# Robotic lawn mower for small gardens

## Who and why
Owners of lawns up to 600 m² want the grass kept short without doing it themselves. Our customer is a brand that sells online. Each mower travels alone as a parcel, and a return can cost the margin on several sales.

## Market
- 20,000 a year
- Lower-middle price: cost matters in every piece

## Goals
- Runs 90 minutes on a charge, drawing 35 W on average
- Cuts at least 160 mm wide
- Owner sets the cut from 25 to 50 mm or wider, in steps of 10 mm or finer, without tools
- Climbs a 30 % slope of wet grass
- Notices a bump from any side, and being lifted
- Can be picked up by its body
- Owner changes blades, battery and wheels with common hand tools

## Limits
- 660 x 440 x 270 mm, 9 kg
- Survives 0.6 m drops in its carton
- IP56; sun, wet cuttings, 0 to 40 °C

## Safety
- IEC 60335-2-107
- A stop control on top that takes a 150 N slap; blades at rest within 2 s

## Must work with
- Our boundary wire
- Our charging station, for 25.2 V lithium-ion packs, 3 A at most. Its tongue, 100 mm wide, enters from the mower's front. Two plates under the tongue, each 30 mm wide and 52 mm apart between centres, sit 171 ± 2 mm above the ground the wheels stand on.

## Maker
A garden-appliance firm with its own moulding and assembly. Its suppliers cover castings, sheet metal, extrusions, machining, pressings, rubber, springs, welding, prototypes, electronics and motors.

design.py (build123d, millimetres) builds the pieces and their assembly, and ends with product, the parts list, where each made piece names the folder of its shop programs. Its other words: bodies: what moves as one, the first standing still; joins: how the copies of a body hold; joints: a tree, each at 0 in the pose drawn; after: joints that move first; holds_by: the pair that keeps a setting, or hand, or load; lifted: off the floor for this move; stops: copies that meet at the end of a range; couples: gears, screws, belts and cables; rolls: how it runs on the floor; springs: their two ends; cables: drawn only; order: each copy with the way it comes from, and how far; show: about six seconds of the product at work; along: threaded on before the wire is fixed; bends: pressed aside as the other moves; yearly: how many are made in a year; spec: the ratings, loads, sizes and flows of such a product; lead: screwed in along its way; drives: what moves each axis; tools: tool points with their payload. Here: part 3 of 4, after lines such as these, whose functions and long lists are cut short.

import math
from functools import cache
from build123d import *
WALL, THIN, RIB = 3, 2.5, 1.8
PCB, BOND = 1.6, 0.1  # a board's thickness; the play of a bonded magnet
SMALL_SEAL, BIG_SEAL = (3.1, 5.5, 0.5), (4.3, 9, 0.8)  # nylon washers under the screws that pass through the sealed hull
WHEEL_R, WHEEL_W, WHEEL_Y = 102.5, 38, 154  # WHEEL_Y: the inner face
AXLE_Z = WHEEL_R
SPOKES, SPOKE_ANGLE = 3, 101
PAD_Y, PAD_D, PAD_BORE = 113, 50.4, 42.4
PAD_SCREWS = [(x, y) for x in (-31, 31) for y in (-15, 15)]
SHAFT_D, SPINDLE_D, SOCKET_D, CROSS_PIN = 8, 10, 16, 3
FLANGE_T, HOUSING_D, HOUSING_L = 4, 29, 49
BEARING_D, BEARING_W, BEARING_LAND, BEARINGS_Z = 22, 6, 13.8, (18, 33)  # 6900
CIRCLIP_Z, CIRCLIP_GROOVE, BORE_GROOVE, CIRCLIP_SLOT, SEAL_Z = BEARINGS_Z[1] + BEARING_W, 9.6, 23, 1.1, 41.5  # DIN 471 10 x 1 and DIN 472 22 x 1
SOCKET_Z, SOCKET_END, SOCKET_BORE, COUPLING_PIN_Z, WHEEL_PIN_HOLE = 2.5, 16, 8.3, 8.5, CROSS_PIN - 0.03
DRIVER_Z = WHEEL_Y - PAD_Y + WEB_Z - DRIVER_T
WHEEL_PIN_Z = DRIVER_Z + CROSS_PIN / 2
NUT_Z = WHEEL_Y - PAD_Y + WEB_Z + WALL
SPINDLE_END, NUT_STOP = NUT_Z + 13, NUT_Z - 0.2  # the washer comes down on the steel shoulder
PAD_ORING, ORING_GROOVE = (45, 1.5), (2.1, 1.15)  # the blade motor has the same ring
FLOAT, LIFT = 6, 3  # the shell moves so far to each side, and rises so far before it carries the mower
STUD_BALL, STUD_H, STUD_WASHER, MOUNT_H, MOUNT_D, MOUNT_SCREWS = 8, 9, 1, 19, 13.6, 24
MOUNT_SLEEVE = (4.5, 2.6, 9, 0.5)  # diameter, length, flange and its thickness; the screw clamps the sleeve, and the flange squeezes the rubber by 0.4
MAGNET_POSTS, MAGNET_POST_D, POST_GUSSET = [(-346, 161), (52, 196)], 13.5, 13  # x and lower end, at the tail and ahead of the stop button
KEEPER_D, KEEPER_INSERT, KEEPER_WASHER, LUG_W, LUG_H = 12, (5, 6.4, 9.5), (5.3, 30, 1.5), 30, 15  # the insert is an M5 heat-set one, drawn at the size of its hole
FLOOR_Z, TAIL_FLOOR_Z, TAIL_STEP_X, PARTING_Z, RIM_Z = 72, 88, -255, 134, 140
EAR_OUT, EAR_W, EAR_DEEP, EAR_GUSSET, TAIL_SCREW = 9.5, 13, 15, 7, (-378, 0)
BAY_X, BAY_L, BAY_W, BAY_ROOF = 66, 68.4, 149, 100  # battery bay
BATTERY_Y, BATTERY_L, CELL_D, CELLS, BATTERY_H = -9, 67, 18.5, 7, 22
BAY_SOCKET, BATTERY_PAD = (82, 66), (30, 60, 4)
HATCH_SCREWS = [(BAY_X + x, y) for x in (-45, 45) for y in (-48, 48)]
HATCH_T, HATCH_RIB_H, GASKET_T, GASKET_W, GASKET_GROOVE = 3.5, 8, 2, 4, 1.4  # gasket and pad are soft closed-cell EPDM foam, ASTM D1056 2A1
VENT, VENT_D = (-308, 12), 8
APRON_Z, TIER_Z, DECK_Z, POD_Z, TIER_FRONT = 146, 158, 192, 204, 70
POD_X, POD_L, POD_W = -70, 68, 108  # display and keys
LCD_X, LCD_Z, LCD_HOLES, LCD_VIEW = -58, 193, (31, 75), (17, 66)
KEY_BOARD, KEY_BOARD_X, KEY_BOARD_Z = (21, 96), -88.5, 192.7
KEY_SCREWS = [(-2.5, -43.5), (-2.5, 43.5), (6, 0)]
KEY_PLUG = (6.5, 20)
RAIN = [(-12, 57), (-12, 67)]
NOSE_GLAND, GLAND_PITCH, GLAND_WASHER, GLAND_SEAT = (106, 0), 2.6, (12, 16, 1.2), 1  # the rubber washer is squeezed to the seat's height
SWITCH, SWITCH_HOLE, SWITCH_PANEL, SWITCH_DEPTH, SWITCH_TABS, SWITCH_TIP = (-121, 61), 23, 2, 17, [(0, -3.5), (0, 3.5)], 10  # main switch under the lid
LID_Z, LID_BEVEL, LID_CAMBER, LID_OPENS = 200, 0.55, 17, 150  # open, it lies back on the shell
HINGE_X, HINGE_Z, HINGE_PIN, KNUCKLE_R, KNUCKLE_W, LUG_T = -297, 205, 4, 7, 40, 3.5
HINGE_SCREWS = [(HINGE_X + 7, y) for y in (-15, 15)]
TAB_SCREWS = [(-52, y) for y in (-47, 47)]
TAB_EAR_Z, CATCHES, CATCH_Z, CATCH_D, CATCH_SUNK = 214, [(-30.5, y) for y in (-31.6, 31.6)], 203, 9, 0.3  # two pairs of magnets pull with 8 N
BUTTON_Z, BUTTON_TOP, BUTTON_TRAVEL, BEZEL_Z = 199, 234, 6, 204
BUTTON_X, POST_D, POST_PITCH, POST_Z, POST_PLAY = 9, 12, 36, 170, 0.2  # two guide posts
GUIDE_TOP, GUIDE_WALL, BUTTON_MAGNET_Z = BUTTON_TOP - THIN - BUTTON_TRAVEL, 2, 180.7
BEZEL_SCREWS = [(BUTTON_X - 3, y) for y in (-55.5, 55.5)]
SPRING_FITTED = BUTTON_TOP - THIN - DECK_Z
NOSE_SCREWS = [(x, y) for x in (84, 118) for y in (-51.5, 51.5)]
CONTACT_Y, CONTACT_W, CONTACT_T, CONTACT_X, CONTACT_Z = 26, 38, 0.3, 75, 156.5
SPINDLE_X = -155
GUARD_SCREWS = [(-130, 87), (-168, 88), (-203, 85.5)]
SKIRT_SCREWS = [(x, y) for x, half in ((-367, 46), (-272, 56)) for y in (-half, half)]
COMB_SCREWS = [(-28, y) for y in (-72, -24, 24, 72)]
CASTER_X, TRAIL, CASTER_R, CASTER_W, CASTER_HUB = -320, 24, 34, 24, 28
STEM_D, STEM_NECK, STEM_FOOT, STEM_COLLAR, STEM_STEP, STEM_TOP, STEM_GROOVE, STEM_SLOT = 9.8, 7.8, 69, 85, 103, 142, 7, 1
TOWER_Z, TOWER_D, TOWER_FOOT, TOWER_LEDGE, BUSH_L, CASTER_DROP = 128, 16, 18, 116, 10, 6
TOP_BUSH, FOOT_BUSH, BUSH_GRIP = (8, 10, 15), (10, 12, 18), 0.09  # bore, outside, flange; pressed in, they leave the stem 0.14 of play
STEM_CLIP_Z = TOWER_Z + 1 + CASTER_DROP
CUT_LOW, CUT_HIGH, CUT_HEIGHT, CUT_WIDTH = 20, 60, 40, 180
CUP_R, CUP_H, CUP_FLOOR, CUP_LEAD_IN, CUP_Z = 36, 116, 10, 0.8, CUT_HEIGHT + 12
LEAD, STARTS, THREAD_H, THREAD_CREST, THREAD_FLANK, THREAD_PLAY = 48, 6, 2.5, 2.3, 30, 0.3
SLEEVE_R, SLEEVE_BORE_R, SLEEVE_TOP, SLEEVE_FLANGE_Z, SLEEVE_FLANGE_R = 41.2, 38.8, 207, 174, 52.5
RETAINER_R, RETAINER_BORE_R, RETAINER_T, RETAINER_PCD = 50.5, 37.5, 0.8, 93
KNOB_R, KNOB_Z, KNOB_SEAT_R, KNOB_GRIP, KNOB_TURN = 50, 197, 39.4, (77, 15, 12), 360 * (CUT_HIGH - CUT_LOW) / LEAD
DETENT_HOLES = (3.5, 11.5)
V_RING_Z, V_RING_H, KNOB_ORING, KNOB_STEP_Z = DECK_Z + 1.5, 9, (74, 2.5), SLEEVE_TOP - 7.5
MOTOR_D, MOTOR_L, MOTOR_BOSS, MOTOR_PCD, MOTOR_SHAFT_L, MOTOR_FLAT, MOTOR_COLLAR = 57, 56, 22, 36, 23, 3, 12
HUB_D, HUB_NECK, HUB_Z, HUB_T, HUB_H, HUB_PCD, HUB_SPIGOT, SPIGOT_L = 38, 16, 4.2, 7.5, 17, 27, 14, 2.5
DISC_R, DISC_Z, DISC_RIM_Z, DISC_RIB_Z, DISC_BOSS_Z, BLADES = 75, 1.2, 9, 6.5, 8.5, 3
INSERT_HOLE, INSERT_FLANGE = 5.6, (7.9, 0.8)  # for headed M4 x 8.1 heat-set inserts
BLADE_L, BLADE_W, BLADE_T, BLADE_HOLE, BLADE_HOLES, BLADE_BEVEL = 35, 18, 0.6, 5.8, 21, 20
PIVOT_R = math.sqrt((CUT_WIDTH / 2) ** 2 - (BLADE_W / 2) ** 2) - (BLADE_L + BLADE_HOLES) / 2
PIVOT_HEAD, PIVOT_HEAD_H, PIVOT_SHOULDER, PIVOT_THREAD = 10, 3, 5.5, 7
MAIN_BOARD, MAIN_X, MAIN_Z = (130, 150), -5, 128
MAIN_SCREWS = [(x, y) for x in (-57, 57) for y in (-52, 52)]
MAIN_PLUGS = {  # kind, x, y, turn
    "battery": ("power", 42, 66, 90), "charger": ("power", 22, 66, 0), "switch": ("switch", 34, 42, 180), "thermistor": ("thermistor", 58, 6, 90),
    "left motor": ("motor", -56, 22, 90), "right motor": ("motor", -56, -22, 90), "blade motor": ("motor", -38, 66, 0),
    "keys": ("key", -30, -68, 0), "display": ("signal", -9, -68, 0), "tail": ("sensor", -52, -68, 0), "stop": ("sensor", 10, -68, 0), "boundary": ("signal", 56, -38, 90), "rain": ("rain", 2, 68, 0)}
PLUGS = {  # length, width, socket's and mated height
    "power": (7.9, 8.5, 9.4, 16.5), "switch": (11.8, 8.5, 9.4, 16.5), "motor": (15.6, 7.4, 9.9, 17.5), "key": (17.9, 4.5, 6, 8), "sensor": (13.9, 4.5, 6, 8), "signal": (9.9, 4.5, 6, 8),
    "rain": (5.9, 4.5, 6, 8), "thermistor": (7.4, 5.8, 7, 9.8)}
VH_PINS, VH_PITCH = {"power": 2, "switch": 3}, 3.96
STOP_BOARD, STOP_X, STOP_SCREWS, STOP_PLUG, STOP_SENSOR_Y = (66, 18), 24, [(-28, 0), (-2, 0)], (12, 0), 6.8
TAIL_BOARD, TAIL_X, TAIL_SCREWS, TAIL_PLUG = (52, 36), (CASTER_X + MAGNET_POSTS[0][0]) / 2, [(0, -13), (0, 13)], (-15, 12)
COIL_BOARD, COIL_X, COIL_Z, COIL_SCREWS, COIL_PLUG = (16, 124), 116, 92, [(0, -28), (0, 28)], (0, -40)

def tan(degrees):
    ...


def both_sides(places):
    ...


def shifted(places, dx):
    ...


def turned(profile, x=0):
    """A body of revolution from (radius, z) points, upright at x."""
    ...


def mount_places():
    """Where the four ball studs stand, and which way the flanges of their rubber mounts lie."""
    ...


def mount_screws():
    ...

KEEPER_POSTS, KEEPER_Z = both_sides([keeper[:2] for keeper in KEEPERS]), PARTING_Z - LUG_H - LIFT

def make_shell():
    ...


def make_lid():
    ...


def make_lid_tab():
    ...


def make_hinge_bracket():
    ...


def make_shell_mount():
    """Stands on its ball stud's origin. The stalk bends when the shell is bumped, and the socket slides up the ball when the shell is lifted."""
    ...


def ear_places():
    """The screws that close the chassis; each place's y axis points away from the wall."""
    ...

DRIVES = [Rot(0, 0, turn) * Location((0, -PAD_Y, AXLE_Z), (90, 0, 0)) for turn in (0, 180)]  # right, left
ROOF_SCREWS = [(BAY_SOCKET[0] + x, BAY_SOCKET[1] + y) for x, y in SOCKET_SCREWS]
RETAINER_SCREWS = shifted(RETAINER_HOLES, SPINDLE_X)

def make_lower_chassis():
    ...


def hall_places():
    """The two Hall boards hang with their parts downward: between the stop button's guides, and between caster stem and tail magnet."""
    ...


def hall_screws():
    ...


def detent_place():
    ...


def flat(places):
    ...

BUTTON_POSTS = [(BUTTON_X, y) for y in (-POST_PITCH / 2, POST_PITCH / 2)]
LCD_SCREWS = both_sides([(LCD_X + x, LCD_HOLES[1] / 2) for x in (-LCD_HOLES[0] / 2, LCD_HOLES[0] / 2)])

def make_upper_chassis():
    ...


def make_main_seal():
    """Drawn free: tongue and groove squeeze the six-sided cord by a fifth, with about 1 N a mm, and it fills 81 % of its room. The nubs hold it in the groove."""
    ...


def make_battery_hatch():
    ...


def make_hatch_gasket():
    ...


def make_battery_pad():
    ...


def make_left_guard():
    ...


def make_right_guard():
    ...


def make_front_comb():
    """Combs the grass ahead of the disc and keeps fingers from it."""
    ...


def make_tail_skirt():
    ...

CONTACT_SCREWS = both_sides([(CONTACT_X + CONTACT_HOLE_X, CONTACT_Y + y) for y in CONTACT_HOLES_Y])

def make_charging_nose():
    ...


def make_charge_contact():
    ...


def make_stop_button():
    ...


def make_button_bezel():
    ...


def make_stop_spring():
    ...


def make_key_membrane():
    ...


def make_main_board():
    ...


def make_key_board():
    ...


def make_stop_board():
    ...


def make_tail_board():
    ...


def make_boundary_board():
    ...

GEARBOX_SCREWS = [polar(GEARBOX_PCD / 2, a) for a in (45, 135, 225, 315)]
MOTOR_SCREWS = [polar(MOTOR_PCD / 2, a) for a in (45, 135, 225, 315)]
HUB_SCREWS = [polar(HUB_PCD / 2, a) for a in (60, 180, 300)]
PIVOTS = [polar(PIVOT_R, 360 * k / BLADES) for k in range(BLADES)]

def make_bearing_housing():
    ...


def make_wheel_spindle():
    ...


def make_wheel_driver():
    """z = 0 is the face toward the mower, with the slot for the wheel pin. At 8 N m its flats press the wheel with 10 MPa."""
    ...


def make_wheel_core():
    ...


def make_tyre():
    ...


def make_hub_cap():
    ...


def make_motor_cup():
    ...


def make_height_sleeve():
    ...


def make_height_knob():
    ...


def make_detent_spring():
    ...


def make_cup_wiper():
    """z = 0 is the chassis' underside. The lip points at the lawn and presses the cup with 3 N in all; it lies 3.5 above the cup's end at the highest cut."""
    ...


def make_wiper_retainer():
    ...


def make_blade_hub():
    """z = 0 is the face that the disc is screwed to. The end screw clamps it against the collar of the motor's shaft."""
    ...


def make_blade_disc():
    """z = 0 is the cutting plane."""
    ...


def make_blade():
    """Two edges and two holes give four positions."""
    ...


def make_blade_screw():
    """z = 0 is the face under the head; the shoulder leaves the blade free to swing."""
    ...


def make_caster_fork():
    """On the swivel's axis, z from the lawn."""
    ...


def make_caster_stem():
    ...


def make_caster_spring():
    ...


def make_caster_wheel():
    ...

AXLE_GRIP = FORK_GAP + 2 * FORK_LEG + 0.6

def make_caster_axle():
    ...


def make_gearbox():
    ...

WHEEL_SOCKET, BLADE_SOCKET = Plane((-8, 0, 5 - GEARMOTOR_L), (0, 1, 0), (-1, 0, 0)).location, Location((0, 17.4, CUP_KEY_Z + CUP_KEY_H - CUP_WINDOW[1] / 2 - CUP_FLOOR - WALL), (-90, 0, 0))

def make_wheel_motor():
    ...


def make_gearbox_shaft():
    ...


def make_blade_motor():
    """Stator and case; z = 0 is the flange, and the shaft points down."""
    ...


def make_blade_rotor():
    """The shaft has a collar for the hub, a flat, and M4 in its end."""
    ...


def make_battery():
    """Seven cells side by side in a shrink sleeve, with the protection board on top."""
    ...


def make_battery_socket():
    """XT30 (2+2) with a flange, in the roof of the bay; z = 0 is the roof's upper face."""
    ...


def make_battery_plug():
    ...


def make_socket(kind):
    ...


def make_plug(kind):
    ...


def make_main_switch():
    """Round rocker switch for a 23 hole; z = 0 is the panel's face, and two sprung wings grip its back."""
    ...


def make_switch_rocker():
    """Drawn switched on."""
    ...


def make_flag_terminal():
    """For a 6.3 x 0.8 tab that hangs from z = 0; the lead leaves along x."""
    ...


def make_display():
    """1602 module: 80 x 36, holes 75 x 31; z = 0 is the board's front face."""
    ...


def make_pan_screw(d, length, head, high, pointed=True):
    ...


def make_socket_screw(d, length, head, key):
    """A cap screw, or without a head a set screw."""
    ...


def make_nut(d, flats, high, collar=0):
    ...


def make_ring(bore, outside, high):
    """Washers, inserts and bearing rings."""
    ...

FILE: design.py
def make_pin(d, length, edge=None):
    """Dowel pins and disc magnets."""
    edge = edge or d / 10
    return turned([(0, 0), (d / 2 - edge, 0), (d / 2, edge), (d / 2, length - edge), (d / 2 - edge, length), (0, length)])


def make_headed_insert():
    """As melted in from above, with its end flush at z = 0. The knurl, 6.3 across, is sunk in the plastic and not drawn"""
    (flange, t), r, boss = INSERT_FLANGE, INSERT_HOLE / 2 + 0.04, DISC_BOSS_Z - DISC_Z
    return turned([(2, 0), (r - 0.1, 0), (r, 1.5), (r, boss), (flange / 2, boss), (flange / 2, boss + t), (2, boss + t)])


def make_o_ring(bore, cord):
    with BuildPart() as ring:
        Torus((bore + cord) / 2, cord / 2)
    return ring.part


def make_lip_seal(bore, outside, high):
    r, out = bore / 2, outside / 2
    return turned([(r + 1.2, 0), (out - 0.4, 0), (out, 0.6), (out, high), (out - 1.3, high), (out - 1.3, 1.8), (r + 1.8, 1.8), (r + 1.8, high - 0.4), (r + 1.2, high - 0.4), (r, 0.72 * high), (r + 0.9, 1.6), (r, 0.7), (r, 0.3)])


def make_v_ring():
    """VA-80 as stretched on the sleeve, from its free bore of 72; z = 0 is the land that its lip brushes."""
    r = SLEEVE_R
    return turned([(r, 2.2), (r + 5.6, -0.15), (r + 6, 0.4), (r + 1.4, 2.9), (r + 6, 3.4), (r + 4.2, V_RING_H), (r, V_RING_H)])

def make_vent():
    """Snap-in vent with an ePTFE membrane under its cap; z = 0 is the face under the cap."""
    r = VENT_D / 2
    return turned([(r - 1, -5), (r - 0.4, -5), (r + 0.3, -WALL - 0.3), (r + 0.3, -WALL), (r - 0.05, -WALL), (r - 0.05, 0), (6.5, 0), (6.5, 2.5), (5.5, 3.5), (0, 3.5), (0, 2), (r - 1, 2)])


def make_flanged_bush(bore, outside, flange):
    r = outside / 2
    return turned([(bore / 2, 1), (flange / 2, 1), (flange / 2, 0), (r, 0), (r, 1.8 - BUSH_L), (r - 0.45, 1 - BUSH_L), (bore / 2, 1 - BUSH_L)])


def make_end_cap():
    """Soft, and stretched over the caster's tower; z = 0 is the inside of its roof."""
    r = TOWER_D / 2 - 0.2
    return turned([(0, 0), (r, 0), (r, -24), (r + 1.2, -24), (r + 1.2, 0.2), (r + 0.2, 1.2), (0, 1.2)])


def make_mount_sleeve():
    """z = 0 is the end that meets the shell's boss."""
    d, length, flange, t = MOUNT_SLEEVE
    return turned([(1.6, 0), (d / 2, 0), (d / 2, -length), (flange / 2, -length), (flange / 2, -length - t), (1.6, -length - t)])


def make_gland():
    with BuildPart() as gland:
        add(turned([(0, -9), (6, -9), (6, 5.5), (8.35, 5.5), (8.35, 16), (7.95, 17.1), (6, 22), (0, 22)]))
        with BuildSketch():
            RegularPolygon(7.5, 6, major_radius=False)
        extrude(amount=3.5)
        with GridLocations(0, GLAND_PITCH, 1, 2):
            Hole(1.05)
    return gland.part


def make_circlip():
    with BuildPart() as clip:
        with BuildSketch():
            with Locations((0, 0.36)):
                Circle(6.24)
            with Locations((0, -5.5)):
                RectangleRounded(8.4, 4.4, 1)
            Circle(CIRCLIP_GROOVE / 2, mode=Mode.SUBTRACT)
            Rectangle(2.4, 9, align=(Align.CENTER, Align.MAX), mode=Mode.SUBTRACT)
            with Locations((-2.7, -6), (2.7, -6)):
                Circle(0.75, mode=Mode.SUBTRACT)
        extrude(amount=1)
    return clip.part


def make_bore_circlip():
    r = BORE_GROOVE / 2
    with BuildPart() as clip:
        with BuildSketch():
            Circle(r)
            with Locations((0, -0.5)):
                Circle(r - 2, mode=Mode.SUBTRACT)
            with Locations((0, 2.1 - r)):
                RectangleRounded(13, 4.2, 1)
            Circle(r, mode=Mode.INTERSECT)
            Rectangle(5.1, 2 * r, align=(Align.CENTER, Align.MAX), mode=Mode.SUBTRACT)
            with Locations((-4.5, -8.7), (4.5, -8.7)):
                Circle(1, mode=Mode.SUBTRACT)
        extrude(amount=1)
    return clip.part


def make_e_clip(groove, outside, thickness):
    with BuildPart() as clip:
        with BuildSketch():
            Circle(outside / 2)
            Circle(groove / 2, mode=Mode.SUBTRACT)
            Rectangle(outside, 0.85 * groove, align=(Align.MIN, Align.CENTER), mode=Mode.SUBTRACT)
        extrude(amount=thickness)
    return clip.part


def make_ball_stud():
    """DIN 71803 C 8, M5; z = 0 is the face under its collar."""
    with BuildPart() as stud:
        add(turned([(0, -11), (2, -11), (2.5, -10.5), (2.5, 0), (4, 0), (4, 0.5), (2.2, 0.5), (2.2, STUD_H), (0, STUD_H)]))
        with BuildSketch(Plane.XY.offset(0.5)):
            RegularPolygon(4, 6, major_radius=False)
        extrude(amount=2.5)
        with Locations((0, 0, STUD_H)):
            Sphere(STUD_BALL / 2)
    return stud.part


def make_ring_terminal():
    with BuildPart() as terminal:
        with BuildSketch():
            Circle(2.8)
            Rectangle(6, 3, align=(Align.MIN, Align.CENTER))
            Circle(1.6, mode=Mode.SUBTRACT)
        extrude(amount=0.8)
        with BuildSketch(Plane.YZ.offset(5)):
            with Locations((0, 1.7)):
                Circle(1.7)
        extrude(amount=6)
    return terminal.part


# Places


def on_top(places, z):
    return [Pos(x, y, z) for x, y in places]


def beneath(places, z):
    return [Location((x, y, z), (180, 0, 0)) for x, y in places]


AXLES = [p * Rot(0, 0, turn) for p, turn in zip(DRIVES, (SPOKE_ANGLE, 180 - SPOKE_ANGLE))]
WHEEL_SEAT = Pos(0, 0, WHEEL_Y - PAD_Y)
CUTTER, CUP, MOTOR = (Pos(SPINDLE_X, 0, z) for z in (CUT_HEIGHT, CUP_Z, CUP_Z + CUP_FLOOR + WALL))
BLADE_PLACES = [CUTTER * Rot(0, 0, 360 * k / BLADES) * Pos(PIVOT_R, 0) for k in range(BLADES)]
CASTER_PIN = Location((CASTER_X - TRAIL, -AXLE_GRIP / 2, CASTER_R), (-90, 0, 0))
TERMINALS = [Location((x, y, CONTACT_Z), (180, 0, math.copysign(90, y))) for x, y in CONTACT_SCREWS[:2]] + [Location((x, y, DECK_Z - WALL), (180, 0, 180)) for x, y in RAIN]
SOCKETS = {name: (kind, Location((MAIN_X + x, y, MAIN_Z + PCB), (0, 0, turn))) for name, (kind, x, y, turn) in MAIN_PLUGS.items()} | {
    "key board": ("key", Location((KEY_BOARD_X + KEY_PLUG[0], KEY_PLUG[1], KEY_BOARD_Z), (180, 0, 90))),
    "stop board": ("sensor", hall_places()[0] * Pos(*STOP_PLUG, PCB)), "tail board": ("sensor", hall_places()[1] * Pos(*TAIL_PLUG, PCB)),
    "boundary board": ("signal", Location((COIL_X + COIL_PLUG[0], COIL_PLUG[1], COIL_Z + PCB), (0, 0, 90)))}

WHEEL_MOTORS = [DRIVES[0], DRIVES[1] * Rot(0, 0, 180)]  # both sockets open toward the tail
MOTOR_ENDS = {"right motor": WHEEL_MOTORS[0] * WHEEL_SOCKET, "left motor": WHEEL_MOTORS[1] * WHEEL_SOCKET, "blade motor": MOTOR * BLADE_SOCKET}
SWITCH_TERMINALS = [Pos(*SWITCH, DECK_Z) * tab for tab in on_top(SWITCH_TABS, -SWITCH_DEPTH)]


def sockets(kind):
    return [place for its_kind, place in SOCKETS.values() if its_kind == kind]


def copies(piece, places):
    return [place * piece for place in places]


if __name__ == "__main__":
    big_screw, small_screw = make_pan_screw(3.9, 13, 7.4, 3.24), make_pan_screw(2.9, 9.5, 5.5, 2.41)
    sealing_washer, bearing_places = make_ring(*SMALL_SEAL), [Pos(0, 0, z) for z in BEARINGS_Z]
    assembly = Compound(children=[
        Location() * make_lower_chassis(),  # Lower chassis-1
        Location() * make_upper_chassis(),  # Upper chassis-1
        Location() * make_main_seal(),  # Main seal-1
        *copies(big_screw, on_top(flat(ear_places()), PARTING_Z + WALL) + on_top([TAIL_SCREW], TIER_Z + BIG_SEAL[2])),  # Chassis screw
        Pos(*TAIL_SCREW, TIER_Z) * make_ring(*BIG_SEAL),  # Tail washer-1
        Pos(*VENT, TAIL_FLOOR_Z + WALL) * make_vent(),  # Vent-1
        Location() * make_left_guard(),  # Left guard-1
        Location() * make_right_guard(),  # Right guard-1
        *copies(big_screw, beneath(both_sides(GUARD_SCREWS), FLOOR_Z - WALL)),  # Guard screw
        Location() * make_front_comb(),  # Front comb-1
        *copies(big_screw, beneath(COMB_SCREWS, FLOOR_Z - WALL)),  # Comb screw
        Location() * make_tail_skirt(),  # Tail skirt-1
        *copies(big_screw, beneath(SKIRT_SCREWS, TAIL_FLOOR_Z - THIN)),  # Skirt screw

        Location() * make_shell(),  # Shell-1
        *copies(make_pin(10, 5, 0.15), [Pos(x, 0, z) for x, z in MAGNET_POSTS]),  # Shell magnet
        *copies(make_shell_mount(), mount_places()),  # Shell mount
        *copies(make_mount_sleeve(), mount_screws()),  # Mount sleeve
        *copies(small_screw, [p * Location((0, 0, -MOUNT_SLEEVE[1] - MOUNT_SLEEVE[3]), (180, 0, 0)) for p in mount_screws()]),  # Mount screw
        *copies(make_ball_stud(), mount_places()),  # Ball stud
        *copies(make_ring(5.3, 10, STUD_WASHER), [p * Pos(0, 0, -STUD_WASHER) for p in mount_places()]),  # Stud washer
        *copies(make_nut(5, 8, 4.7, 1.5), [p * Location((0, 0, -STUD_WASHER - WALL), (180, 0, 0)) for p in mount_places()]),  # Stud nut
        *copies(make_ring(*KEEPER_INSERT), on_top(KEEPER_POSTS, KEEPER_Z)),  # Keeper insert
        *copies(make_ring(*KEEPER_WASHER), beneath(KEEPER_POSTS, KEEPER_Z)),  # Keeper washer
        *copies(make_pan_screw(5, 10, 9.5, 3.7, False), beneath(KEEPER_POSTS, KEEPER_Z - KEEPER_WASHER[2])),  # Keeper screw

        *copies(make_wheel_motor(), WHEEL_MOTORS),  # Wheel motor
        *copies(make_gearbox(), DRIVES),  # Gearbox
        *copies(make_gearbox_shaft(), AXLES),  # Gearbox shaft
        *copies(make_bearing_housing(), DRIVES),  # Bearing housing
        *copies(sealing_washer, [p * s for p in DRIVES for s in on_top(GEARBOX_SCREWS, FLANGE_T)] + beneath(BEZEL_SCREWS, DECK_Z - WALL) + on_top(RAIN, DECK_Z)),  # Sealing washer
        *copies(make_socket_screw(3, 10, 5.5, 2.5), [p * s for p in DRIVES for s in on_top(GEARBOX_SCREWS, FLANGE_T + SMALL_SEAL[2])]),  # Gearbox screw
        *copies(make_pan_screw(3.9, 16, 7.4, 3.24), [p * s for p in DRIVES for s in on_top(PAD_SCREWS, FLANGE_T)]),  # Drive screw
        *copies(make_o_ring(*PAD_ORING), [p * Pos(0, 0, ORING_GROOVE[1] / 2) for p in DRIVES]),  # Drive O-ring
        *copies(make_ring(BEARING_LAND, BEARING_D, BEARING_W), [p * b for p in DRIVES for b in bearing_places]),  # Bearing outer ring
        *copies(make_ring(SPINDLE_D, BEARING_LAND, BEARING_W), [p * b for p in DRIVES for b in bearing_places]),  # Bearing inner ring
        *copies(make_ring(SPINDLE_D + 0.2, 13, BEARINGS_Z[1] - BEARINGS_Z[0] - BEARING_W), [p * Pos(0, 0, BEARINGS_Z[0] + BEARING_W) for p in DRIVES]),  # Bearing spacer
        *copies(make_bore_circlip(), [p * Pos(0, 0, BEARINGS_Z[0] - 1.05) for p in DRIVES]),  # Bore circlip
        *copies(make_lip_seal(SPINDLE_D, BEARING_D + 0.3, 7), [p * Location((0, 0, SEAL_Z + 7), (180, 0, 0)) for p in DRIVES]),  # Shaft seal
        *copies(make_wheel_spindle(), AXLES),  # Wheel spindle
        *copies(make_circlip(), [p * Pos(0, 0, CIRCLIP_Z + 0.05) for p in AXLES]),  # Circlip
        *copies(make_ring(CROSS_PIN / 2, CROSS_PIN, SOCKET_D), [p * Location((-8, 0, COUPLING_PIN_Z), (0, 90, 0)) for p in AXLES]),  # Coupling pin
        *copies(make_pin(CROSS_PIN, 24), [p * Location((-12, 0, WHEEL_PIN_Z), (0, 90, 0)) for p in AXLES]),  # Wheel pin
        *copies(make_wheel_driver(), [p * Pos(0, 0, DRIVER_Z) for p in AXLES]),  # Wheel driver
        *copies(make_wheel_core(), [p * WHEEL_SEAT for p in AXLES]),  # Wheel core
        *copies(make_tyre(), [p * WHEEL_SEAT for p in DRIVES]),  # Tyre
        *copies(make_ring(8.4, 16, 1.6), [p * Pos(0, 0, NUT_Z) for p in AXLES]),  # Wheel washer
        *copies(make_nut(8, 13, 6.8, 2.4), [p * Pos(0, 0, NUT_Z + 1.6) for p in AXLES]),  # Wheel nut
        *copies(make_hub_cap(), [p * WHEEL_SEAT for p in AXLES]),  # Hub cap

        Pos(SPINDLE_X, 0, FLOOR_Z) * make_cup_wiper(),  # Cup wiper-1
        Pos(SPINDLE_X, 0, FLOOR_Z - RETAINER_T) * make_wiper_retainer(),  # Wiper retainer-1
        *copies(small_screw, beneath(RETAINER_SCREWS, FLOOR_Z - RETAINER_T)),  # Retainer screw
        CUP * make_motor_cup(),  # Motor cup-1
        Pos(SPINDLE_X, 0) * make_height_sleeve(),  # Height sleeve-1
        Pos(SPINDLE_X, 0, V_RING_Z) * make_v_ring(),  # Sleeve V-ring-1
        Pos(SPINDLE_X, 0) * make_height_knob(),  # Height knob-1
        Pos(SPINDLE_X, 0, KNOB_STEP_Z - KNOB_ORING[1] / 2) * make_o_ring(*KNOB_ORING),  # Knob O-ring-1
        detent_place() * make_detent_spring(),  # Detent spring-1
        *copies(small_screw, [detent_place() * Location((x, 0, 0), (180, 0, 0)) for x in DETENT_HOLES]),  # Detent screw
        MOTOR * Pos(0, 0, -ORING_GROOVE[1] / 2) * make_o_ring(*PAD_ORING),  # Motor O-ring-1
        MOTOR * make_blade_motor(),  # Blade motor-1
        MOTOR * make_blade_rotor(),  # Blade rotor-1
        *copies(make_socket_screw(4, 8, 7, 3), [CUP * p for p in beneath(MOTOR_SCREWS, CUP_FLOOR)]),  # Motor screw
        CUTTER * Pos(0, 0, HUB_Z) * make_blade_hub(),  # Blade hub-1
        CUTTER * Location((MOTOR_FLAT + 12, 0, HUB_Z + HUB_T / 2), (0, 90, 0)) * make_socket_screw(4, 12, 0, 2),  # Set screw-1
        CUTTER * Pos(0, 0, HUB_Z - SPIGOT_L - 1) * make_ring(4.3, 12, 1),  # End washer-1
        CUTTER * beneath([(0, 0)], HUB_Z - SPIGOT_L - 1)[0] * make_pan_screw(4, 10, 8, 3.1, False),  # End screw-1
        CUTTER * make_blade_disc(),  # Blade disc-1
        *copies(make_pan_screw(4, 10, 8, 3.1, False), [CUTTER * p for p in beneath(HUB_SCREWS, DISC_Z)]),  # Disc screw
        *copies(make_headed_insert(), [CUTTER * p for p in on_top(PIVOTS, DISC_Z)]),  # Disc insert
        *copies(make_blade(), [p * Pos(BLADE_HOLES / 2, 0) for p in BLADE_PLACES]),  # Blade
        *copies(make_blade_screw(), BLADE_PLACES),  # Blade screw

        Pos(CASTER_X, 0, TOWER_Z) * make_flanged_bush(*TOP_BUSH),  # Caster bush-1
        beneath([(CASTER_X, 0)], TAIL_FLOOR_Z)[0] * make_flanged_bush(*FOOT_BUSH),  # Caster foot bush-1
        Pos(CASTER_X, 0, STEM_STEP) * make_caster_spring(),  # Caster spring-1
        Pos(CASTER_X, 0) * make_caster_fork(),  # Caster fork-1
        Pos(CASTER_X, 0) * make_caster_stem(),  # Caster stem-1
        Pos(CASTER_X, 0, STEM_CLIP_Z + 0.05) * make_e_clip(STEM_GROOVE, 14, 0.9),  # Stem clip-1
        Pos(CASTER_X, 0, STEM_TOP - 3) * make_pin(5, 3, 0.15),  # Stem magnet-1
        Pos(CASTER_X, 0, STEM_TOP + 0.8) * make_end_cap(),  # Tower cap-1
        CASTER_PIN * Pos(0, 0, AXLE_GRIP / 2) * make_caster_wheel(),  # Caster wheel-1
        CASTER_PIN * make_caster_axle(),  # Caster axle-1
        CASTER_PIN * Pos(0, 0, AXLE_GRIP + 0.05) * make_e_clip(5, 11, 0.7),  # Axle clip-1

        Location() * make_lid(),  # Lid-1
        Location() * make_lid_tab(),  # Lid tab-1
        *copies(small_screw, beneath(TAB_SCREWS, TAB_EAR_Z - THIN)),  # Tab screw
        *copies(make_pin(6, 3, 0.15), on_top(CATCHES, CATCH_Z - CATCH_SUNK - 3) + on_top(CATCHES, CATCH_Z + CATCH_SUNK)),  # Catch magnet
        Location() * make_hinge_bracket(),  # Hinge bracket-1
        *copies(small_screw, on_top(HINGE_SCREWS, DECK_Z + WALL)),  # Hinge screw
        Location((HINGE_X, -25, HINGE_Z), (-90, 0, 0)) * make_pin(HINGE_PIN, 50),  # Hinge pin-1

        Location() * make_stop_button(),  # Stop button-1
        *copies(make_pin(8, 5, 0.15), on_top(BUTTON_POSTS, BUTTON_MAGNET_Z)),  # Button magnet
        *copies(make_stop_spring(), on_top(BUTTON_POSTS, DECK_Z)),  # Stop spring
        Location() * make_button_bezel(),  # Button bezel-1
        *copies(small_screw, beneath(BEZEL_SCREWS, DECK_Z - WALL - SMALL_SEAL[2])),  # Bezel screw

        Location() * make_charging_nose(),  # Charging nose-1
        *copies(make_ring(*BIG_SEAL), beneath(NOSE_SCREWS, APRON_Z - WALL)),  # Nose washer
        *copies(big_screw, beneath(NOSE_SCREWS, APRON_Z - WALL - BIG_SEAL[2])),  # Nose screw
        *copies(make_charge_contact(), on_top(both_sides([(CONTACT_X, CONTACT_Y)]), CONTACT_Z)),  # Charge contact
        *copies(make_ring_terminal(), TERMINALS),  # Ring terminal
        *copies(small_screw, beneath(CONTACT_SCREWS[:2], CONTACT_Z - 0.8) + beneath(CONTACT_SCREWS[2:], CONTACT_Z)),  # Contact screw
        beneath([NOSE_GLAND], APRON_Z - WALL - GLAND_SEAT)[0] * make_gland(),  # Gland-1
        Pos(*NOSE_GLAND, APRON_Z - WALL - (GLAND_SEAT + GLAND_WASHER[2]) / 2) * make_ring(*GLAND_WASHER),  # Gland washer-1
        Pos(*NOSE_GLAND, APRON_Z) * make_nut(12, 18, 5),  # Gland nut-1
        *copies(make_pan_screw(3, 8, 5.6, 2.4, False), on_top(RAIN, DECK_Z + SMALL_SEAL[2])),  # Rain electrode
        *copies(make_nut(3, 5.5, 2.4), beneath(RAIN, DECK_Z - WALL - 0.8)),  # Electrode nut
        Pos(*SWITCH, DECK_Z) * make_main_switch(),  # Main switch-1
        Pos(*SWITCH, DECK_Z) * make_switch_rocker(),  # Switch rocker-1
        *copies(make_flag_terminal(), SWITCH_TERMINALS),  # Flag terminal

        Pos(BAY_X, BATTERY_Y, FLOOR_Z + WALL) * make_battery(),  # Battery-1
        Pos(BAY_X, BATTERY_Y, BAY_ROOF - BATTERY_PAD[2]) * make_battery_pad(),  # Battery pad-1
        Pos(*BAY_SOCKET, BAY_ROOF + WALL) * make_battery_socket(),  # Battery socket-1
        *copies(small_screw, on_top(ROOF_SCREWS, BAY_ROOF + WALL + 3)),  # Socket screw
        Pos(*BAY_SOCKET, BAY_ROOF - 5) * make_battery_plug(),  # Battery plug-1
        Pos(BAY_X, 0, FLOOR_Z) * make_battery_hatch(),  # Battery hatch-1
        Pos(BAY_X, 0, FLOOR_Z - GASKET_GROOVE) * make_hatch_gasket(),  # Hatch gasket-1
        *copies(big_screw, beneath(HATCH_SCREWS, FLOOR_Z - HATCH_T)),  # Hatch screw

        Pos(MAIN_X, 0, MAIN_Z) * make_main_board(),  # Main board-1
        *copies(small_screw, on_top(shifted(MAIN_SCREWS, MAIN_X), MAIN_Z + PCB)),  # Main board screw
        Pos(COIL_X, 0, COIL_Z) * make_boundary_board(),  # Boundary board-1
        *copies(small_screw, on_top(shifted(COIL_SCREWS, COIL_X), COIL_Z + PCB)),  # Boundary board screw
        hall_places()[0] * make_stop_board(),  # Stop board-1
        hall_places()[1] * make_tail_board(),  # Tail board-1
        *copies(small_screw, [p * Pos(0, 0, PCB) for screws in hall_screws() for p in screws]),  # Hall board screw
        Pos(KEY_BOARD_X, 0, KEY_BOARD_Z) * make_key_board(),  # Key board-1
        *copies(small_screw, beneath(shifted(KEY_SCREWS, KEY_BOARD_X), KEY_BOARD_Z)),  # Key board screw
        Pos(LCD_X, 0, LCD_Z) * make_display(),  # Display-1
        *copies(make_pan_screw(2.2, 6.5, 4.2, 1.83), beneath(LCD_SCREWS, LCD_Z - PCB)),  # Display screw
        Pos(POD_X, 0, POD_Z) * make_key_membrane(),  # Key membrane-1
        *copies(make_socket("power"), sockets("power")),  # Power socket
        *copies(make_plug("power"), sockets("power")),  # Power plug
        *copies(make_socket("motor"), sockets("motor")),  # Motor socket
        *copies(make_plug("motor"), sockets("motor") + list(MOTOR_ENDS.values())),  # Motor plug
        *copies(make_socket("key"), sockets("key")),  # Key socket
        *copies(make_plug("key"), sockets("key")),  # Key plug
        *copies(make_socket("signal"), sockets("signal")),  # Signal socket
        *copies(make_plug("signal"), sockets("signal")),  # Signal plug
        *copies(make_socket("rain"), sockets("rain")),  # Rain socket
        *copies(make_plug("rain"), sockets("rain")),  # Rain plug
        *copies(make_socket("sensor"), sockets("sensor")),  # Sensor socket
        *copies(make_plug("sensor"), sockets("sensor")),  # Sensor plug
        *copies(make_socket("switch"), sockets("switch")),  # Switch socket
        *copies(make_plug("switch"), sockets("switch")),  # Switch plug
        *copies(make_socket("thermistor"), sockets("thermistor")),  # Thermistor socket
        *copies(make_plug("thermistor"), sockets("thermistor")),  # Thermistor plug
    ])


def named(piece, count, first=1):
    return [f"{piece}-{k}" for k in range(first, first + count)]


def made(folder, material, finish, **more):
    return {"folder": folder, "material": material, "finish": finish, **more}


def bought(name, material, finish, grams, **more):
    return {"bought": name, "material": material, "finish": finish, "grams": grams, **more}


def thread(d, pitch, x, y, z0, z1, male=False):
    return {"male": male, "d": d, "pitch": pitch, "from": [x, y, z0], "to": [x, y, z1]}


def put(names, way=None, travel=30):
    return {"put": [names] if isinstance(names, str) else names} | ({"from": list(way), "travel": travel} if way else {})


def plug_of(name, part="plug"):
    kind = SOCKETS[name][0]
    return f"{kind.capitalize()} {part}-{[n for n in SOCKETS if SOCKETS[n][0] == kind].index(name) + 1}"


def mouth(name, along=0):
    """Where a lead leaves its plug."""
    kind, place = SOCKETS[name]
    return (place * Pos(along, 0, PLUGS[kind][3])).position


def above(point, z):
    return point.X, point.Y, z


def lead(d, colour, *corners, moving=0):
    """A lead along straight runs, bent at each corner to a little over three diameters; its first points may ride on the cutter."""
    corners = [Vector(c) for c in corners]
    ways = [(b - a).normalized() for a, b in zip(corners, corners[1:])]
    through = [(corners[0], ways[0])]
    for corner, before, after in zip(corners[1:], ways, ways[1:]):
        back = 3.1 * d * tan(before.get_angle(after) / 2)
        through += [(corner - before * back, before), (corner + after * back, after)]
    through.append((corners[-1], ways[-1]))
    through = [(p, w) for k, (p, w) in enumerate(through) if not k or (p - through[k - 1][0]).length > 0.8]
    return {"d": d, "finish": f"{colour} plastic", "through": [["cutter" if k < moving else "chassis", [round(v, 2) for v in p], [round(v, 3) for v in w]] for k, (p, w) in enumerate(through)]}


def pairs(start, *corners):
    """Two twisted pairs side by side: the supply and two signals."""
    *corners, end = corners
    return [lead(2, colour, start + (s, s, 0), *[Vector(c) + (s, s, s) for c in corners], end + (s, s, 0)) for s, colour in ((-0.85, "red"), (0.85, "grey"))]


def motor_mouth(name):
    return (MOTOR_ENDS[name] * Pos(0, 0, PLUGS["motor"][3])).position


def wheel_lead(name):
    """A plug at each end; it is plugged into the motor once the drive module is in."""
    start, end = motor_mouth(name), mouth(name)
    return lead(4.5, "black", start, (end.X - 28, start.Y, AXLE_Z), (end.X - 28, end.Y, end.Z + 14), above(end, end.Z + 14), end)


def battery_leads(side, colour):
    (x, y), end, pack_end = BAY_SOCKET, mouth("battery", 2 * side), BATTERY_Y + CELLS * CELL_D / 2
    return [lead(2.2, colour, (x - 26 - 2 * side, pack_end, 82), (x - 26 - 2 * side, y + 1.2 * side, 82), (x - 3, y + 1.2 * side, 82), (x - 3, y + 1.2 * side, BAY_ROOF - 11)),
            lead(2.2, colour, (x - 3, end.Y, BAY_ROOF + WALL + 3), (x - 3, end.Y, 118), above(end, 163), end)]


def thermistor_leads(side):
    (x, y), end, pack_end, aside = BAY_SOCKET, mouth("thermistor", 1.25 * side), BATTERY_Y + CELLS * CELL_D / 2, 0.8 * side
    return [lead(1.4, "white", (x - 14 - aside, pack_end, 78.5), (x - 14 - aside, y + aside, 78.5), (x + 5, y + aside, 78.5), (x + 5, y + aside, BAY_ROOF - 11)),
            lead(1.4, "white", (x + 5 + aside, y, BAY_ROOF + WALL + 3), (x + 5 + aside, y, 118), (64, end.Y, 126), (64, end.Y, end.Z + 6), above(end, end.Z + 6), end)]


def switch_lead(k):
    start, end = (SWITCH_TERMINALS[k] * Pos(5, 0, -10)).position, mouth("switch", VH_PITCH * (2 * k - 1))
    return lead(2.2, "red", start, start + (14, 0, 0), (-75, end.Y + 3 * k, 170 + 3 * k), above(end, 170 + 3 * k), end)


def charge_lead(side, colour):
    start, end, (x, y) = (TERMINALS[side > 0] * Pos(11, 0, 1.7)).position, mouth("charger", 2 * side), (NOSE_GLAND[0], GLAND_PITCH / 2 * side)
    return lead(2, colour, start, (start.X, y, start.Z), (x, y, start.Z), (x, y, 113), (89, y, 113), (50, y, end.Z + 6.4), (end.X, y, end.Z + 6.4), above(end, end.Z + 6.4), end)


def rain_lead(k):
    start, end = (TERMINALS[2 + k] * Pos(11, 0, 1.7)).position, mouth("rain", 1 - 2 * k)
    return lead(1.4, "white", start, start + (-6, 0, 0), (start.X - 6, start.Y, 164 - 6 * k), above(end, 164 - 6 * k), end)


def drive_steps(k):
    """The drive module is built on the bench and slides in from the side. Each bearing is pressed by its outer ring; the spindle follows, against the spacer and a tube through the nose; the gear motor only slips in."""
    out, pin = AXLES[k].z_axis.direction, AXLES[k].x_axis.direction
    n, bearings = k + 1, [[f"Bearing {ring} ring-{2 * k + j}" for ring in ("outer", "inner")] for j in (1, 2)]
    return [{"group": f"gearmotor {n}", "steps": [put([f"Wheel motor-{n}", f"Gearbox-{n}", f"Gearbox shaft-{n}"]), put(f"Coupling pin-{n}", pin, 20)]},
            {"group": f"drive {n}", "steps": [
                put(f"Bearing housing-{n}"), put(bearings[1], -out, 45), put(f"Bearing spacer-{n}", -out, 40), put(bearings[0], -out), put(f"Bore circlip-{n}", -out), put(f"Wheel spindle-{n}", -out, 80),
                put(f"Circlip-{n}", out, 45), put(f"Shaft seal-{n}", out, 45), put(f"Wheel pin-{n}", pin, 20), put(f"Drive O-ring-{n}", -out, 5), put(f"@gearmotor {n}", -out, 20),
                put(named("Sealing washer", 4, 4 * k + 1), out, 50), put(named("Gearbox screw", 4, 4 * k + 1), out, 50)]},
            put(f"@drive {n}", out, 100), put(named("Drive screw", 4, 4 * k + 1), out, 20), put(f"Motor plug-{n + 3}", ASTERN, 12)]


def wheel_steps(k):
    out, n = AXLES[k].z_axis.direction, k + 1
    return [{"group": f"wheel {n}", "steps": [put(f"Wheel core-{n}"), put(f"Tyre-{n}") | {"in_place": "poured"}, put(f"Wheel driver-{n}", -out, 20)]},
            put(f"@wheel {n}", out, 45), put(f"Wheel washer-{n}", out, 25), put(f"Wheel nut-{n}", out, 25), put(f"Hub cap-{n}", out)]


def wheel_body(k):
    pieces = ("Gearbox shaft", "Coupling pin", "Wheel spindle", "Bearing spacer", "Circlip", "Wheel pin", "Wheel driver", "Wheel core", "Tyre", "Wheel washer", "Wheel nut", "Hub cap")
    return [f"{piece}-{k + 1}" for piece in pieces] + named("Bearing inner ring", 2, 2 * k + 1)


def wheel_joins(k):
    pairs = [("Coupling pin", "Gearbox shaft", "press"), ("Wheel pin", "Wheel spindle", "press"), ("Wheel driver", "Wheel core", "press"), ("Circlip", "Wheel spindle", "snap"), ("Bore circlip", "Bearing housing", "snap"),
             ("Shaft seal", "Bearing housing", "press"), ("Tyre", "Wheel core", "overmould"), ("Hub cap", "Wheel core", "snap")]
    return [[f"{a}-{k + 1}", f"{b}-{k + 1}", how] for a, b, how in pairs] + [
        [f"Bearing {ring} ring-{2 * k + j}", f"{seat}-{k + 1}", "press"] for j in (1, 2) for ring, seat in (("outer", "Bearing housing"), ("inner", "Wheel spindle"))]


def board_step(board, *names):
    """A board comes with its sockets soldered."""
    return {"group": board.lower(), "steps": [put(board), put([plug_of(n, "socket") for n in names], SOCKETS[names[0]][1].z_axis.direction, 5)]}


UP, DOWN, AHEAD, ASTERN, LEFT, RIGHT = (0, 0, 1), (0, 0, -1), (1, 0, 0), (-1, 0, 0), (0, 1, 0), (0, -1, 0)
BLACK, ORANGE = "#17181a plastic", "#f07d12 plastic"
BOARD_OF = dict.fromkeys(MAIN_PLUGS, "Main board-1") | {"key board": "Key board-1", "stop board": "Stop board-1", "tail board": "Tail board-1", "boundary board": "Boundary board-1"}
FROM_ABOVE = ("charger", "switch", "keys", "display", "tail", "stop", "rain")  # the leads that come with the upper chassis
GEARMOTOR = "brushless planetary gear motor 42 mm, 24 V 30 W, 77:1, 47 rpm, 4 N m, with Hall sensors, a cross hole in the shaft and a Micro-Fit socket"
BLADE_MOTOR = "brushless motor 57 mm, 24 V 60 W, 2900 rpm, 0.2 N m, with Hall sensors, sealed bearings, a collared and tapped shaft and a Micro-Fit socket"
ROCKER_SWITCH = "sealed round rocker switch for a 23 hole, on-off, 16 A 30 V DC, IP66 with its panel gasket"
CONNECTORS = {"power": ("JST VH 2-pin, 10 A", 0.7), "switch": ("JST VH 3-pin, 10 A", 1), "motor": ("Molex Micro-Fit 8-pin, 8 A", 1.2), "key": ("JST PH 8-pin", 0.4), "sensor": ("JST PH 6-pin", 0.3),
              "signal": ("JST PH 4-pin", 0.2), "rain": ("JST PH 2-pin", 0.1), "thermistor": ("JST XH 2-pin", 0.2)}
KEY_Z = motor_mouth("blade motor").Z

product = {
    "name": "PRO robotic lawn mower",
    "yearly": 20000,
    "pieces": {
        "Lower chassis": made("lower_chassis", "ASA", BLACK),
        "Upper chassis": made("upper_chassis", "ASA", ORANGE),
        "Main seal": made("main_seal", "silicone", "grey rubber"),
        "Left guard": made("left_guard", "PP", BLACK),
        "Right guard": made("right_guard", "PP", BLACK),
        "Front comb": made("front_comb", "PP", BLACK),
        "Tail skirt": made("tail_skirt", "PP", BLACK),
        "Shell": made("shell", "ASA", "#3b3d42 plastic"),
        "Shell mount": made("shell_mount", "rubber EPDM", "black rubber"),
        "Bearing housing": made("bearing_housing", "PBT-GF30", BLACK),
        "Wheel spindle": made("wheel_spindle", "stainless steel 303", "stainless steel", threads=[thread(8, 1.25, 0, 0, SPINDLE_END, NUT_Z + 1.2, True)]),
        "Wheel driver": made("wheel_driver", "sintered stainless steel", "stainless steel"),
        "Wheel core": made("wheel_core", "ASA", ORANGE),
        "Tyre": made("tyre", "TPE", "black rubber"),
        "Hub cap": made("hub_cap", "ASA", BLACK),
        "Motor cup": made("motor_cup", "PBT-GF30", BLACK),
        "Cup wiper": made("cup_wiper", "rubber NBR", "black rubber"),
        "Wiper retainer": made("wiper_retainer", "stainless steel 304", "stainless steel"),
        "Height sleeve": made("height_sleeve", "acetal (POM)", "white plastic"),
        "Height knob": made("height_knob", "ASA", BLACK),
        "Detent spring": made("detent_spring", "stainless spring steel 301", "stainless steel", flexible=True),
        "Blade hub": made("blade_hub", "aluminium 6061-T6", "aluminium"),
        "Blade disc": made("blade_disc", "PA6-GF30", BLACK),
        "Blade": made("blade", "stainless steel 420", "stainless steel"),
        "Blade screw": made("blade_screw", "stainless steel 304", "stainless steel", threads=[thread(4, 0.7, 0, 0, DISC_Z + PIVOT_THREAD, DISC_Z + 0.7, True)]),
        "Caster fork": made("caster_fork", "PA6-GF30", BLACK),
        "Caster stem": made("caster_stem", "stainless steel 304", "stainless steel"),
        "Caster spring": made("caster_spring", "stainless steel 304", "stainless steel"),
        "Caster wheel": made("caster_wheel", "PP", BLACK),
        "Caster axle": made("caster_axle", "stainless steel 304", "stainless steel"),
        "Lid": made("lid", "PC", "#14171c plastic"),
        "Lid tab": made("lid_tab", "ASA", ORANGE),
        "Hinge bracket": made("hinge_bracket", "ASA", BLACK),
        "Stop button": made("stop_button", "ASA", "#e0301e plastic"),
        "Stop spring": made("stop_spring", "stainless steel 304", "stainless steel"),
        "Button bezel": made("button_bezel", "ASA", ORANGE),
        "Charging nose": made("charging_nose", "ASA", ORANGE),
        "Charge contact": made("charge_contact", "phosphor bronze", "nickel", flexible=True),
        "Battery pad": made("battery_pad", "foam", "black foam"),
        "Battery hatch": made("battery_hatch", "ASA", BLACK),
        "Hatch gasket": made("hatch_gasket", "foam", "black foam"),
        "Key membrane": made("key_membrane", "PET", "clear", flexible=True),
        "Main board": made("main_board", "FR4", "green plastic"),
        "Boundary board": made("boundary_board", "FR4", "green plastic"),
        "Stop board": made("stop_board", "FR4", "green plastic"),
        "Tail board": made("tail_board", "FR4", "green plastic"),
        "Key board": made("key_board", "FR4", "green plastic"),

        "Wheel motor": bought(GEARMOTOR, "steel", "black paint", 295),
        "Gearbox": bought(GEARMOTOR, "steel", "zinc steel", 350, threads=[thread(3, 0.5, x, y, 0, -8) for x, y in GEARBOX_SCREWS]),
        "Gearbox shaft": bought(GEARMOTOR, "steel", "steel", 12),
        "Blade motor": bought(BLADE_MOTOR, "steel", "black paint", 440, threads=[thread(4, 0.7, x, y, 0, 7) for x, y in MOTOR_SCREWS]),
        "Blade rotor": bought(BLADE_MOTOR, "steel", "steel", 160, threads=[thread(4, 0.7, 0, 0, -MOTOR_SHAFT_L, 11 - MOTOR_SHAFT_L)]),
        "Battery": bought("lithium-ion battery pack 7S1P 18650, 25.2 V (28 V) 2.5 Ah, 15 A, with protection board and thermistor", "plastic", "blue plastic", 420),
        "Battery socket": bought("XT30 (2+2) panel socket with a two-hole flange, 15 A", "PA6", "yellow plastic", 3),
        "Battery plug": bought("XT30 (2+2) plug, 15 A", "PA6", "yellow plastic", 1.5),
        "Main switch": bought(ROCKER_SWITCH, "PA6", "black plastic", 6),
        "Switch rocker": bought(ROCKER_SWITCH, "PA6", "black plastic", 2.5),
        "Flag terminal": bought("flag receptacle 6.3 x 0.8, 1 to 2.5 mm2", "brass", "tin", 0.9),
        "Display": bought("character display, 16 x 2, I2C, 5 V 30 mA", "FR4", "#6f8f5a plastic", 35),
        **{f"{kind.capitalize()} {part}": bought(f"{name} {part}", "PA6", "white plastic", grams) for kind, (name, grams) in CONNECTORS.items() for part in ("socket", "plug")},
        "Ring terminal": bought("ring terminal M3, bare, 0.5 to 1.5 mm2", "copper", "tin", 0.5),
        "Vent": bought("snap-in membrane vent with seal for an 8 mm hole, IP67", "PA6", "black plastic", 0.5),
        **{f"Bearing {ring} ring": bought("sealed ball bearing 6900-2RS, 10 x 22 x 6", "steel", "steel", grams) for ring, grams in (("outer", 6.5), ("inner", 3))},
        "Shaft seal": bought("rotary shaft seal 10 x 22 x 7, type AS, nbr", "rubber", "black rubber", 4.6),
        "Bearing spacer": bought("bearing spacer 10.2 x 13 x 9, steel", "steel", "zinc steel", 3.6),
        "Sleeve V-ring": bought("V-ring VA-80, for shafts of 78 to 83, nbr", "rubber", "black rubber", 11),
        "Caster bush": bought("flanged plain bush 8 x 10 x 10, flange 15, plastic", "plastic", "grey plastic", 0.55),
        "Caster foot bush": bought("flanged plain bush 10 x 12 x 10, flange 18, plastic", "plastic", "grey plastic", 0.71),
        "Circlip": bought("shaft circlip DIN 471 10 x 1, groove 9.6 x 1.1", "spring steel", "blackened steel", 0.43, flexible=True),
        "Bore circlip": bought("bore circlip DIN 472 22 x 1, groove 23 x 1.1", "spring steel", "blackened steel", 1.01, flexible=True),
        "Ball stud": bought("ball stud DIN 71803 C 8, M5", "steel", "zinc steel", 5, threads=[thread(5, 0.8, 0, 0, -11, -1, True)]),
        "Coupling pin": bought("coiled spring pin ISO 8748 3 x 16, heavy duty, 7.6 kN", "spring steel", "oiled spring steel", 0.66, flexible=True),
        "Wheel pin": bought("hardened dowel pin 3 m6 x 24, martensitic stainless, ISO 8734 C1", "hardened stainless steel", "ground steel", 1.3),
        "Hinge pin": bought("grooved pin 4 x 50, stainless, ISO 8745", "stainless steel", "stainless steel", 4.9),  # its three grooves are not drawn
        "Mount sleeve": bought("flanged grommet sleeve 3.2 x 4.5 x 2.6, flange 9, brass", "brass", "brass", 0.4),
        "Sealing washer": bought("sealing washer 3.1 x 5.5 x 0.5, nylon", "PA6", "white plastic", 0.01),
        "Tower cap": bought("round end cap for 16 mm, 24 long, soft PVC", "rubber", "black rubber", 2.2),
        "Gland": bought("cable gland M12 x 1.5 with a slit seal for two 2 mm cores, nylon, IP68", "PA6", "grey plastic", 4, threads=[thread(12, 1.5, 0, 0, -9, 0, True)]),
        "Gland washer": bought("sealing washer for an M12 cable gland, 12 x 16 x 1.2, EPDM", "rubber", "black rubber", 0.13),
        "Gland nut": bought("lock nut M12 x 1.5 for a cable gland, 5 high, nylon", "PA6", "grey plastic", 1, threads=[thread(12, 1.5, 0, 0, 0, 5)]),
        "Keeper washer": bought("large or penny washer M5, 30 x 1.5, zinc steel", "steel", "zinc steel", 8.06),
        "Keeper insert": bought("heat-set insert M5 x 9.5, knurl 7.1, for a 6.4 hole, brass", "brass", "brass", 1.1, threads=[thread(5, 0.8, 0, 0, 0, KEEPER_INSERT[2])]),
        "End washer": bought("large washer ISO 7093 M4, 12 x 1, stainless", "stainless steel", "stainless steel", 0.78),
        "Disc insert": bought("headed heat-set insert M4 x 8.1, knurl 6.3, for a 5.6 hole, brass", "brass", "brass", 1.1, threads=[thread(4, 0.7, 0, 0, 0, 8.1)]),
        "Rain electrode": {"bought": "ISO7045 M3x8", "material": "stainless steel 316", "finish": "stainless steel"},
        "Electrode nut": {"bought": "ISO4032 M3", "material": "stainless steel 316", "finish": "stainless steel"},
        # Gearbox, motor, set, end, disc, blade and keeper screws come with a locking patch, which their sizes cannot say
        **{piece: {"bought": size, "material": "stainless steel 304", "finish": "stainless steel"} for size, pieces in {
            "ISO4762 M3x10": ["Gearbox screw"], "ISO4762 M4x8": ["Motor screw"], "ISO4026 M4x12": ["Set screw"], "ISO7045 M4x10": ["Disc screw", "End screw"], "DIN6799 5": ["Axle clip"]}.items() for piece in pieces},
        **{piece: {"bought": size} for size, pieces in {
            "TAPPING 3.9x16": ["Drive screw"], "TAPPING 3.9x13": ["Chassis screw", "Guard screw", "Comb screw", "Skirt screw", "Nose screw", "Hatch screw"], "TAPPING 2.2x6.5": ["Display screw"],
            "TAPPING 2.9x9.5": ["Mount screw", "Retainer screw", "Detent screw", "Tab screw", "Hinge screw", "Bezel screw", "Contact screw", "Socket screw", "Main board screw", "Boundary board screw", "Hall board screw", "Key board screw"],
            "ISO7045 M5x10": ["Keeper screw"], "NYLON M4": ["Nose washer", "Tail washer"], "NYLON M5": ["Stud washer"], "ISO7040 M5": ["Stud nut"], "ISO7089 M8": ["Wheel washer"], "ISO7040 M8": ["Wheel nut"],
            "DIN6799 7": ["Stem clip"], "ORING 45x1.5": ["Drive O-ring", "Motor O-ring"], "ORING 74x2.5": ["Knob O-ring"],
            "MAGNET 10x5": ["Shell magnet"], "MAGNET 8x5": ["Button magnet"], "MAGNET 6x3": ["Catch magnet"], "MAGNET 5x3": ["Stem magnet"]}.items() for piece in pieces},
    },
    "bodies": {
        "chassis": ["Lower chassis-1"],
        "right wheel": wheel_body(0),
        "left wheel": wheel_body(1),
        "knob": ["Height sleeve-1", "Sleeve V-ring-1", "Height knob-1", "Knob O-ring-1"],
        "cutter": ["Motor cup-1", "Motor O-ring-1", "Blade motor-1", "Motor plug-6", *named("Motor screw", 4)],
        "disc": ["Blade rotor-1", "Blade hub-1", "Set screw-1", "End washer-1", "End screw-1", "Blade disc-1", *named("Disc screw", 3), *named("Disc insert", BLADES), *named("Blade screw", BLADES)],
        **{f"blade {k}": [f"Blade-{k}"] for k in range(1, BLADES + 1)},
        "caster": ["Caster fork-1", "Caster stem-1", "Stem clip-1", "Stem magnet-1", "Caster axle-1", "Axle clip-1"],
        "caster wheel": ["Caster wheel-1"],
        "lid": ["Lid-1", "Lid tab-1", *named("Tab screw", 2), *named("Catch magnet", 2, 3)],
        "rocker": ["Switch rocker-1"],
        "button": ["Stop button-1", *named("Button magnet", 2)],
        "shell": ["Shell-1", *named("Shell magnet", 2), *named("Shell mount", 4), *named("Mount sleeve", 8), *named("Mount screw", 8), *named("Keeper insert", 4), *named("Keeper washer", 4), *named("Keeper screw", 4)],
    },
    "joins": [
        *wheel_joins(0), *wheel_joins(1),
        ["Vent-1", "Lower chassis-1", "snap"], ["Cup wiper-1", "Lower chassis-1", "press"], ["Tower cap-1", "Lower chassis-1", "press"],
        ["Battery pad-1", "Lower chassis-1", "glue"], ["Hatch gasket-1", "Battery hatch-1", "glue"], ["Key membrane-1", "Upper chassis-1", "glue"],
        *[[bush, "Lower chassis-1", "press"] for bush in ("Caster bush-1", "Caster foot bush-1")],
        *[[insert, "Blade disc-1", "press"] for insert in named("Disc insert", BLADES)], *[[insert, "Shell-1", "press"] for insert in named("Keeper insert", 4)],  # the knurled inserts are melted in
        *[[sleeve, f"Shell mount-{k // 2 + 1}", "press"] for k, sleeve in enumerate(named("Mount sleeve", 8))],
        ["Caster stem-1", "Caster fork-1", "press"], ["Stem magnet-1", "Caster stem-1", "glue"], ["Stem clip-1", "Caster stem-1", "snap"], ["Axle clip-1", "Caster axle-1", "snap"],
        ["Height knob-1", "Height sleeve-1", "snap"], ["Knob O-ring-1", "Height knob-1", "press"], ["Sleeve V-ring-1", "Height sleeve-1", "press"], ["Hinge pin-1", "Hinge bracket-1", "press"],
        ["Main switch-1", "Upper chassis-1", "snap"], *[[terminal, "Main switch-1", "press"] for terminal in named("Flag terminal", 2)],
        *[[magnet, seat, "glue"] for piece, first, seat in (("Shell magnet", 1, "Shell-1"), ("Catch magnet", 1, "Upper chassis-1"), ("Catch magnet", 3, "Lid tab-1"), ("Button magnet", 1, "Stop button-1"))
          for magnet in named(piece, 2, first)],
        *[[plug_of(name, "socket"), BOARD_OF[name], "solder"] for name in SOCKETS],
        *[[plug, motor, "press"] for plug, motor in zip(named("Motor plug", 3, 4), ("Wheel motor-1", "Wheel motor-2", "Blade motor-1"))],
        ["Battery plug-1", "Battery socket-1", "press"], *[[plug_of(name), plug_of(name, "socket"), "press"] for name in SOCKETS],  # plugs hold by their contacts and latches and come off by hand
    ],
    "joints": [
        {"name": "right wheel", "type": "hinge", "on": "chassis", "moves": "right wheel", "at": [0, -WHEEL_Y, AXLE_Z], "axis": LEFT},
        {"name": "left wheel", "type": "hinge", "on": "chassis", "moves": "left wheel", "at": [0, WHEEL_Y, AXLE_Z], "axis": LEFT},
        {"name": "knob", "type": "hinge", "on": "chassis", "moves": "knob", "at": [SPINDLE_X, 0, SLEEVE_FLANGE_Z], "axis": UP, "range": [-KNOB_TURN / 2, KNOB_TURN / 2],
         "after": {"lid": 100}, "holds_by": ["Detent spring-1", "Height sleeve-1"]},
        {"name": "height", "type": "slide", "on": "chassis", "moves": "cutter", "at": [SPINDLE_X, 0, KEY_Z], "axis": UP, "range": [CUT_LOW - CUT_HEIGHT, CUT_HIGH - CUT_HEIGHT]},
        {"name": "spindle", "type": "hinge", "on": "cutter", "moves": "disc", "at": MOTOR.position, "axis": DOWN},  # it mows clockwise seen from above, so that the grass tightens the end screw
        *[{"name": f"blade {k}", "type": "hinge", "on": "disc", "moves": f"blade {k}", "at": p.position, "axis": UP} for k, p in enumerate(BLADE_PLACES, 1)],
        {"name": "caster", "type": "turn-slide", "on": "chassis", "moves": "caster", "at": [CASTER_X, 0, TAIL_FLOOR_Z], "axis": UP, "range": {"slide": [-CASTER_DROP, 0]}, "lifted": True, "holds_by": "load"},
        {"name": "caster wheel", "type": "hinge", "on": "caster", "moves": "caster wheel", "at": [CASTER_X - TRAIL, 0, CASTER_R], "axis": LEFT},
        {"name": "lid", "type": "hinge", "on": "chassis", "moves": "lid", "at": [HINGE_X, 0, HINGE_Z], "axis": RIGHT, "range": [0, LID_OPENS], "holds_by": "hand"},  # magnets hold it shut and its weight holds it open
        {"name": "stop", "type": "slide", "on": "chassis", "moves": "button", "at": [BUTTON_X, 0, BEZEL_Z], "axis": DOWN, "range": [0, BUTTON_TRAVEL]},
        {"name": "main switch", "type": "hinge", "on": "chassis", "moves": "rocker", "at": [*SWITCH, DECK_Z], "axis": ASTERN, "range": [0, 2 * SWITCH_TIP], "after": {"lid": 100}, "holds_by": ["Switch rocker-1", "Main switch-1"]},
        # The shell also floats 6 mm sideways and rises 3 mm, on mounts that stand on the ball studs; no guide holds it to this line
        {"name": "bump", "type": "slide", "on": "chassis", "moves": "shell", "at": [MAGNET_POSTS[0][0], 0, MAGNET_POSTS[0][1]], "axis": AHEAD, "range": [-FLOAT, FLOAT]},
    ],
    "stops": [
        {"joint": "height", "at": CUT_LOW - CUT_HEIGHT, "between": ["Motor cup-1", "Lower chassis-1"]},
        {"joint": "height", "at": CUT_HIGH - CUT_HEIGHT, "between": ["Motor cup-1", "Height sleeve-1"]},
        {"joint": "caster.slide", "at": 0, "between": ["Caster stem-1", "Caster foot bush-1"]},
        {"joint": "caster.slide", "at": -CASTER_DROP, "between": ["Stem clip-1", "Caster bush-1"]},
        {"joint": "lid", "at": 0, "between": ["Lid tab-1", "Upper chassis-1"]},
        {"joint": "lid", "at": LID_OPENS, "between": ["Lid-1", "Shell-1"]},
        {"joint": "stop", "at": 0, "between": ["Stop button-1", "Button bezel-1"]},
        {"joint": "stop", "at": BUTTON_TRAVEL, "between": ["Stop button-1", "Upper chassis-1"]},
        *[{"joint": "bump", "at": end, "between": ["Shell-1", "Lower chassis-1"]} for end in (-FLOAT, FLOAT)],
    ],
    "couples": [{"follows": "height", "drive": "knob", "ratio": -LEAD / 360, "between": ["Motor cup-1", "Height sleeve-1"], "starts": STARTS}],
    "bends": [["Detent spring-1", "Height sleeve-1"]],
    "springs": [
        {"copy": "Caster spring-1", "from": ["caster", [CASTER_X, 0, STEM_STEP]], "to": ["chassis", [CASTER_X, 0, TOWER_LEDGE]]},
        *[{"copy": spring, "from": ["chassis", [x, y, DECK_Z]], "to": ["button", [x, y, DECK_Z + SPRING_FITTED]]} for spring, (x, y) in zip(named("Stop spring", 2), BUTTON_POSTS)],
        *[{"copy": mount, "from": ["chassis", p.position + (0, 0, STUD_H)], "to": ["shell", p.position + (0, 0, STUD_H + MOUNT_H)]} for mount, p in zip(named("Shell mount", 4), mount_places())],
    ],
    "rolls": {"along": AHEAD, "wheels": [["right wheel", "Tyre-1"], ["left wheel", "Tyre-2"], ["caster wheel", "Caster wheel-1"]]},
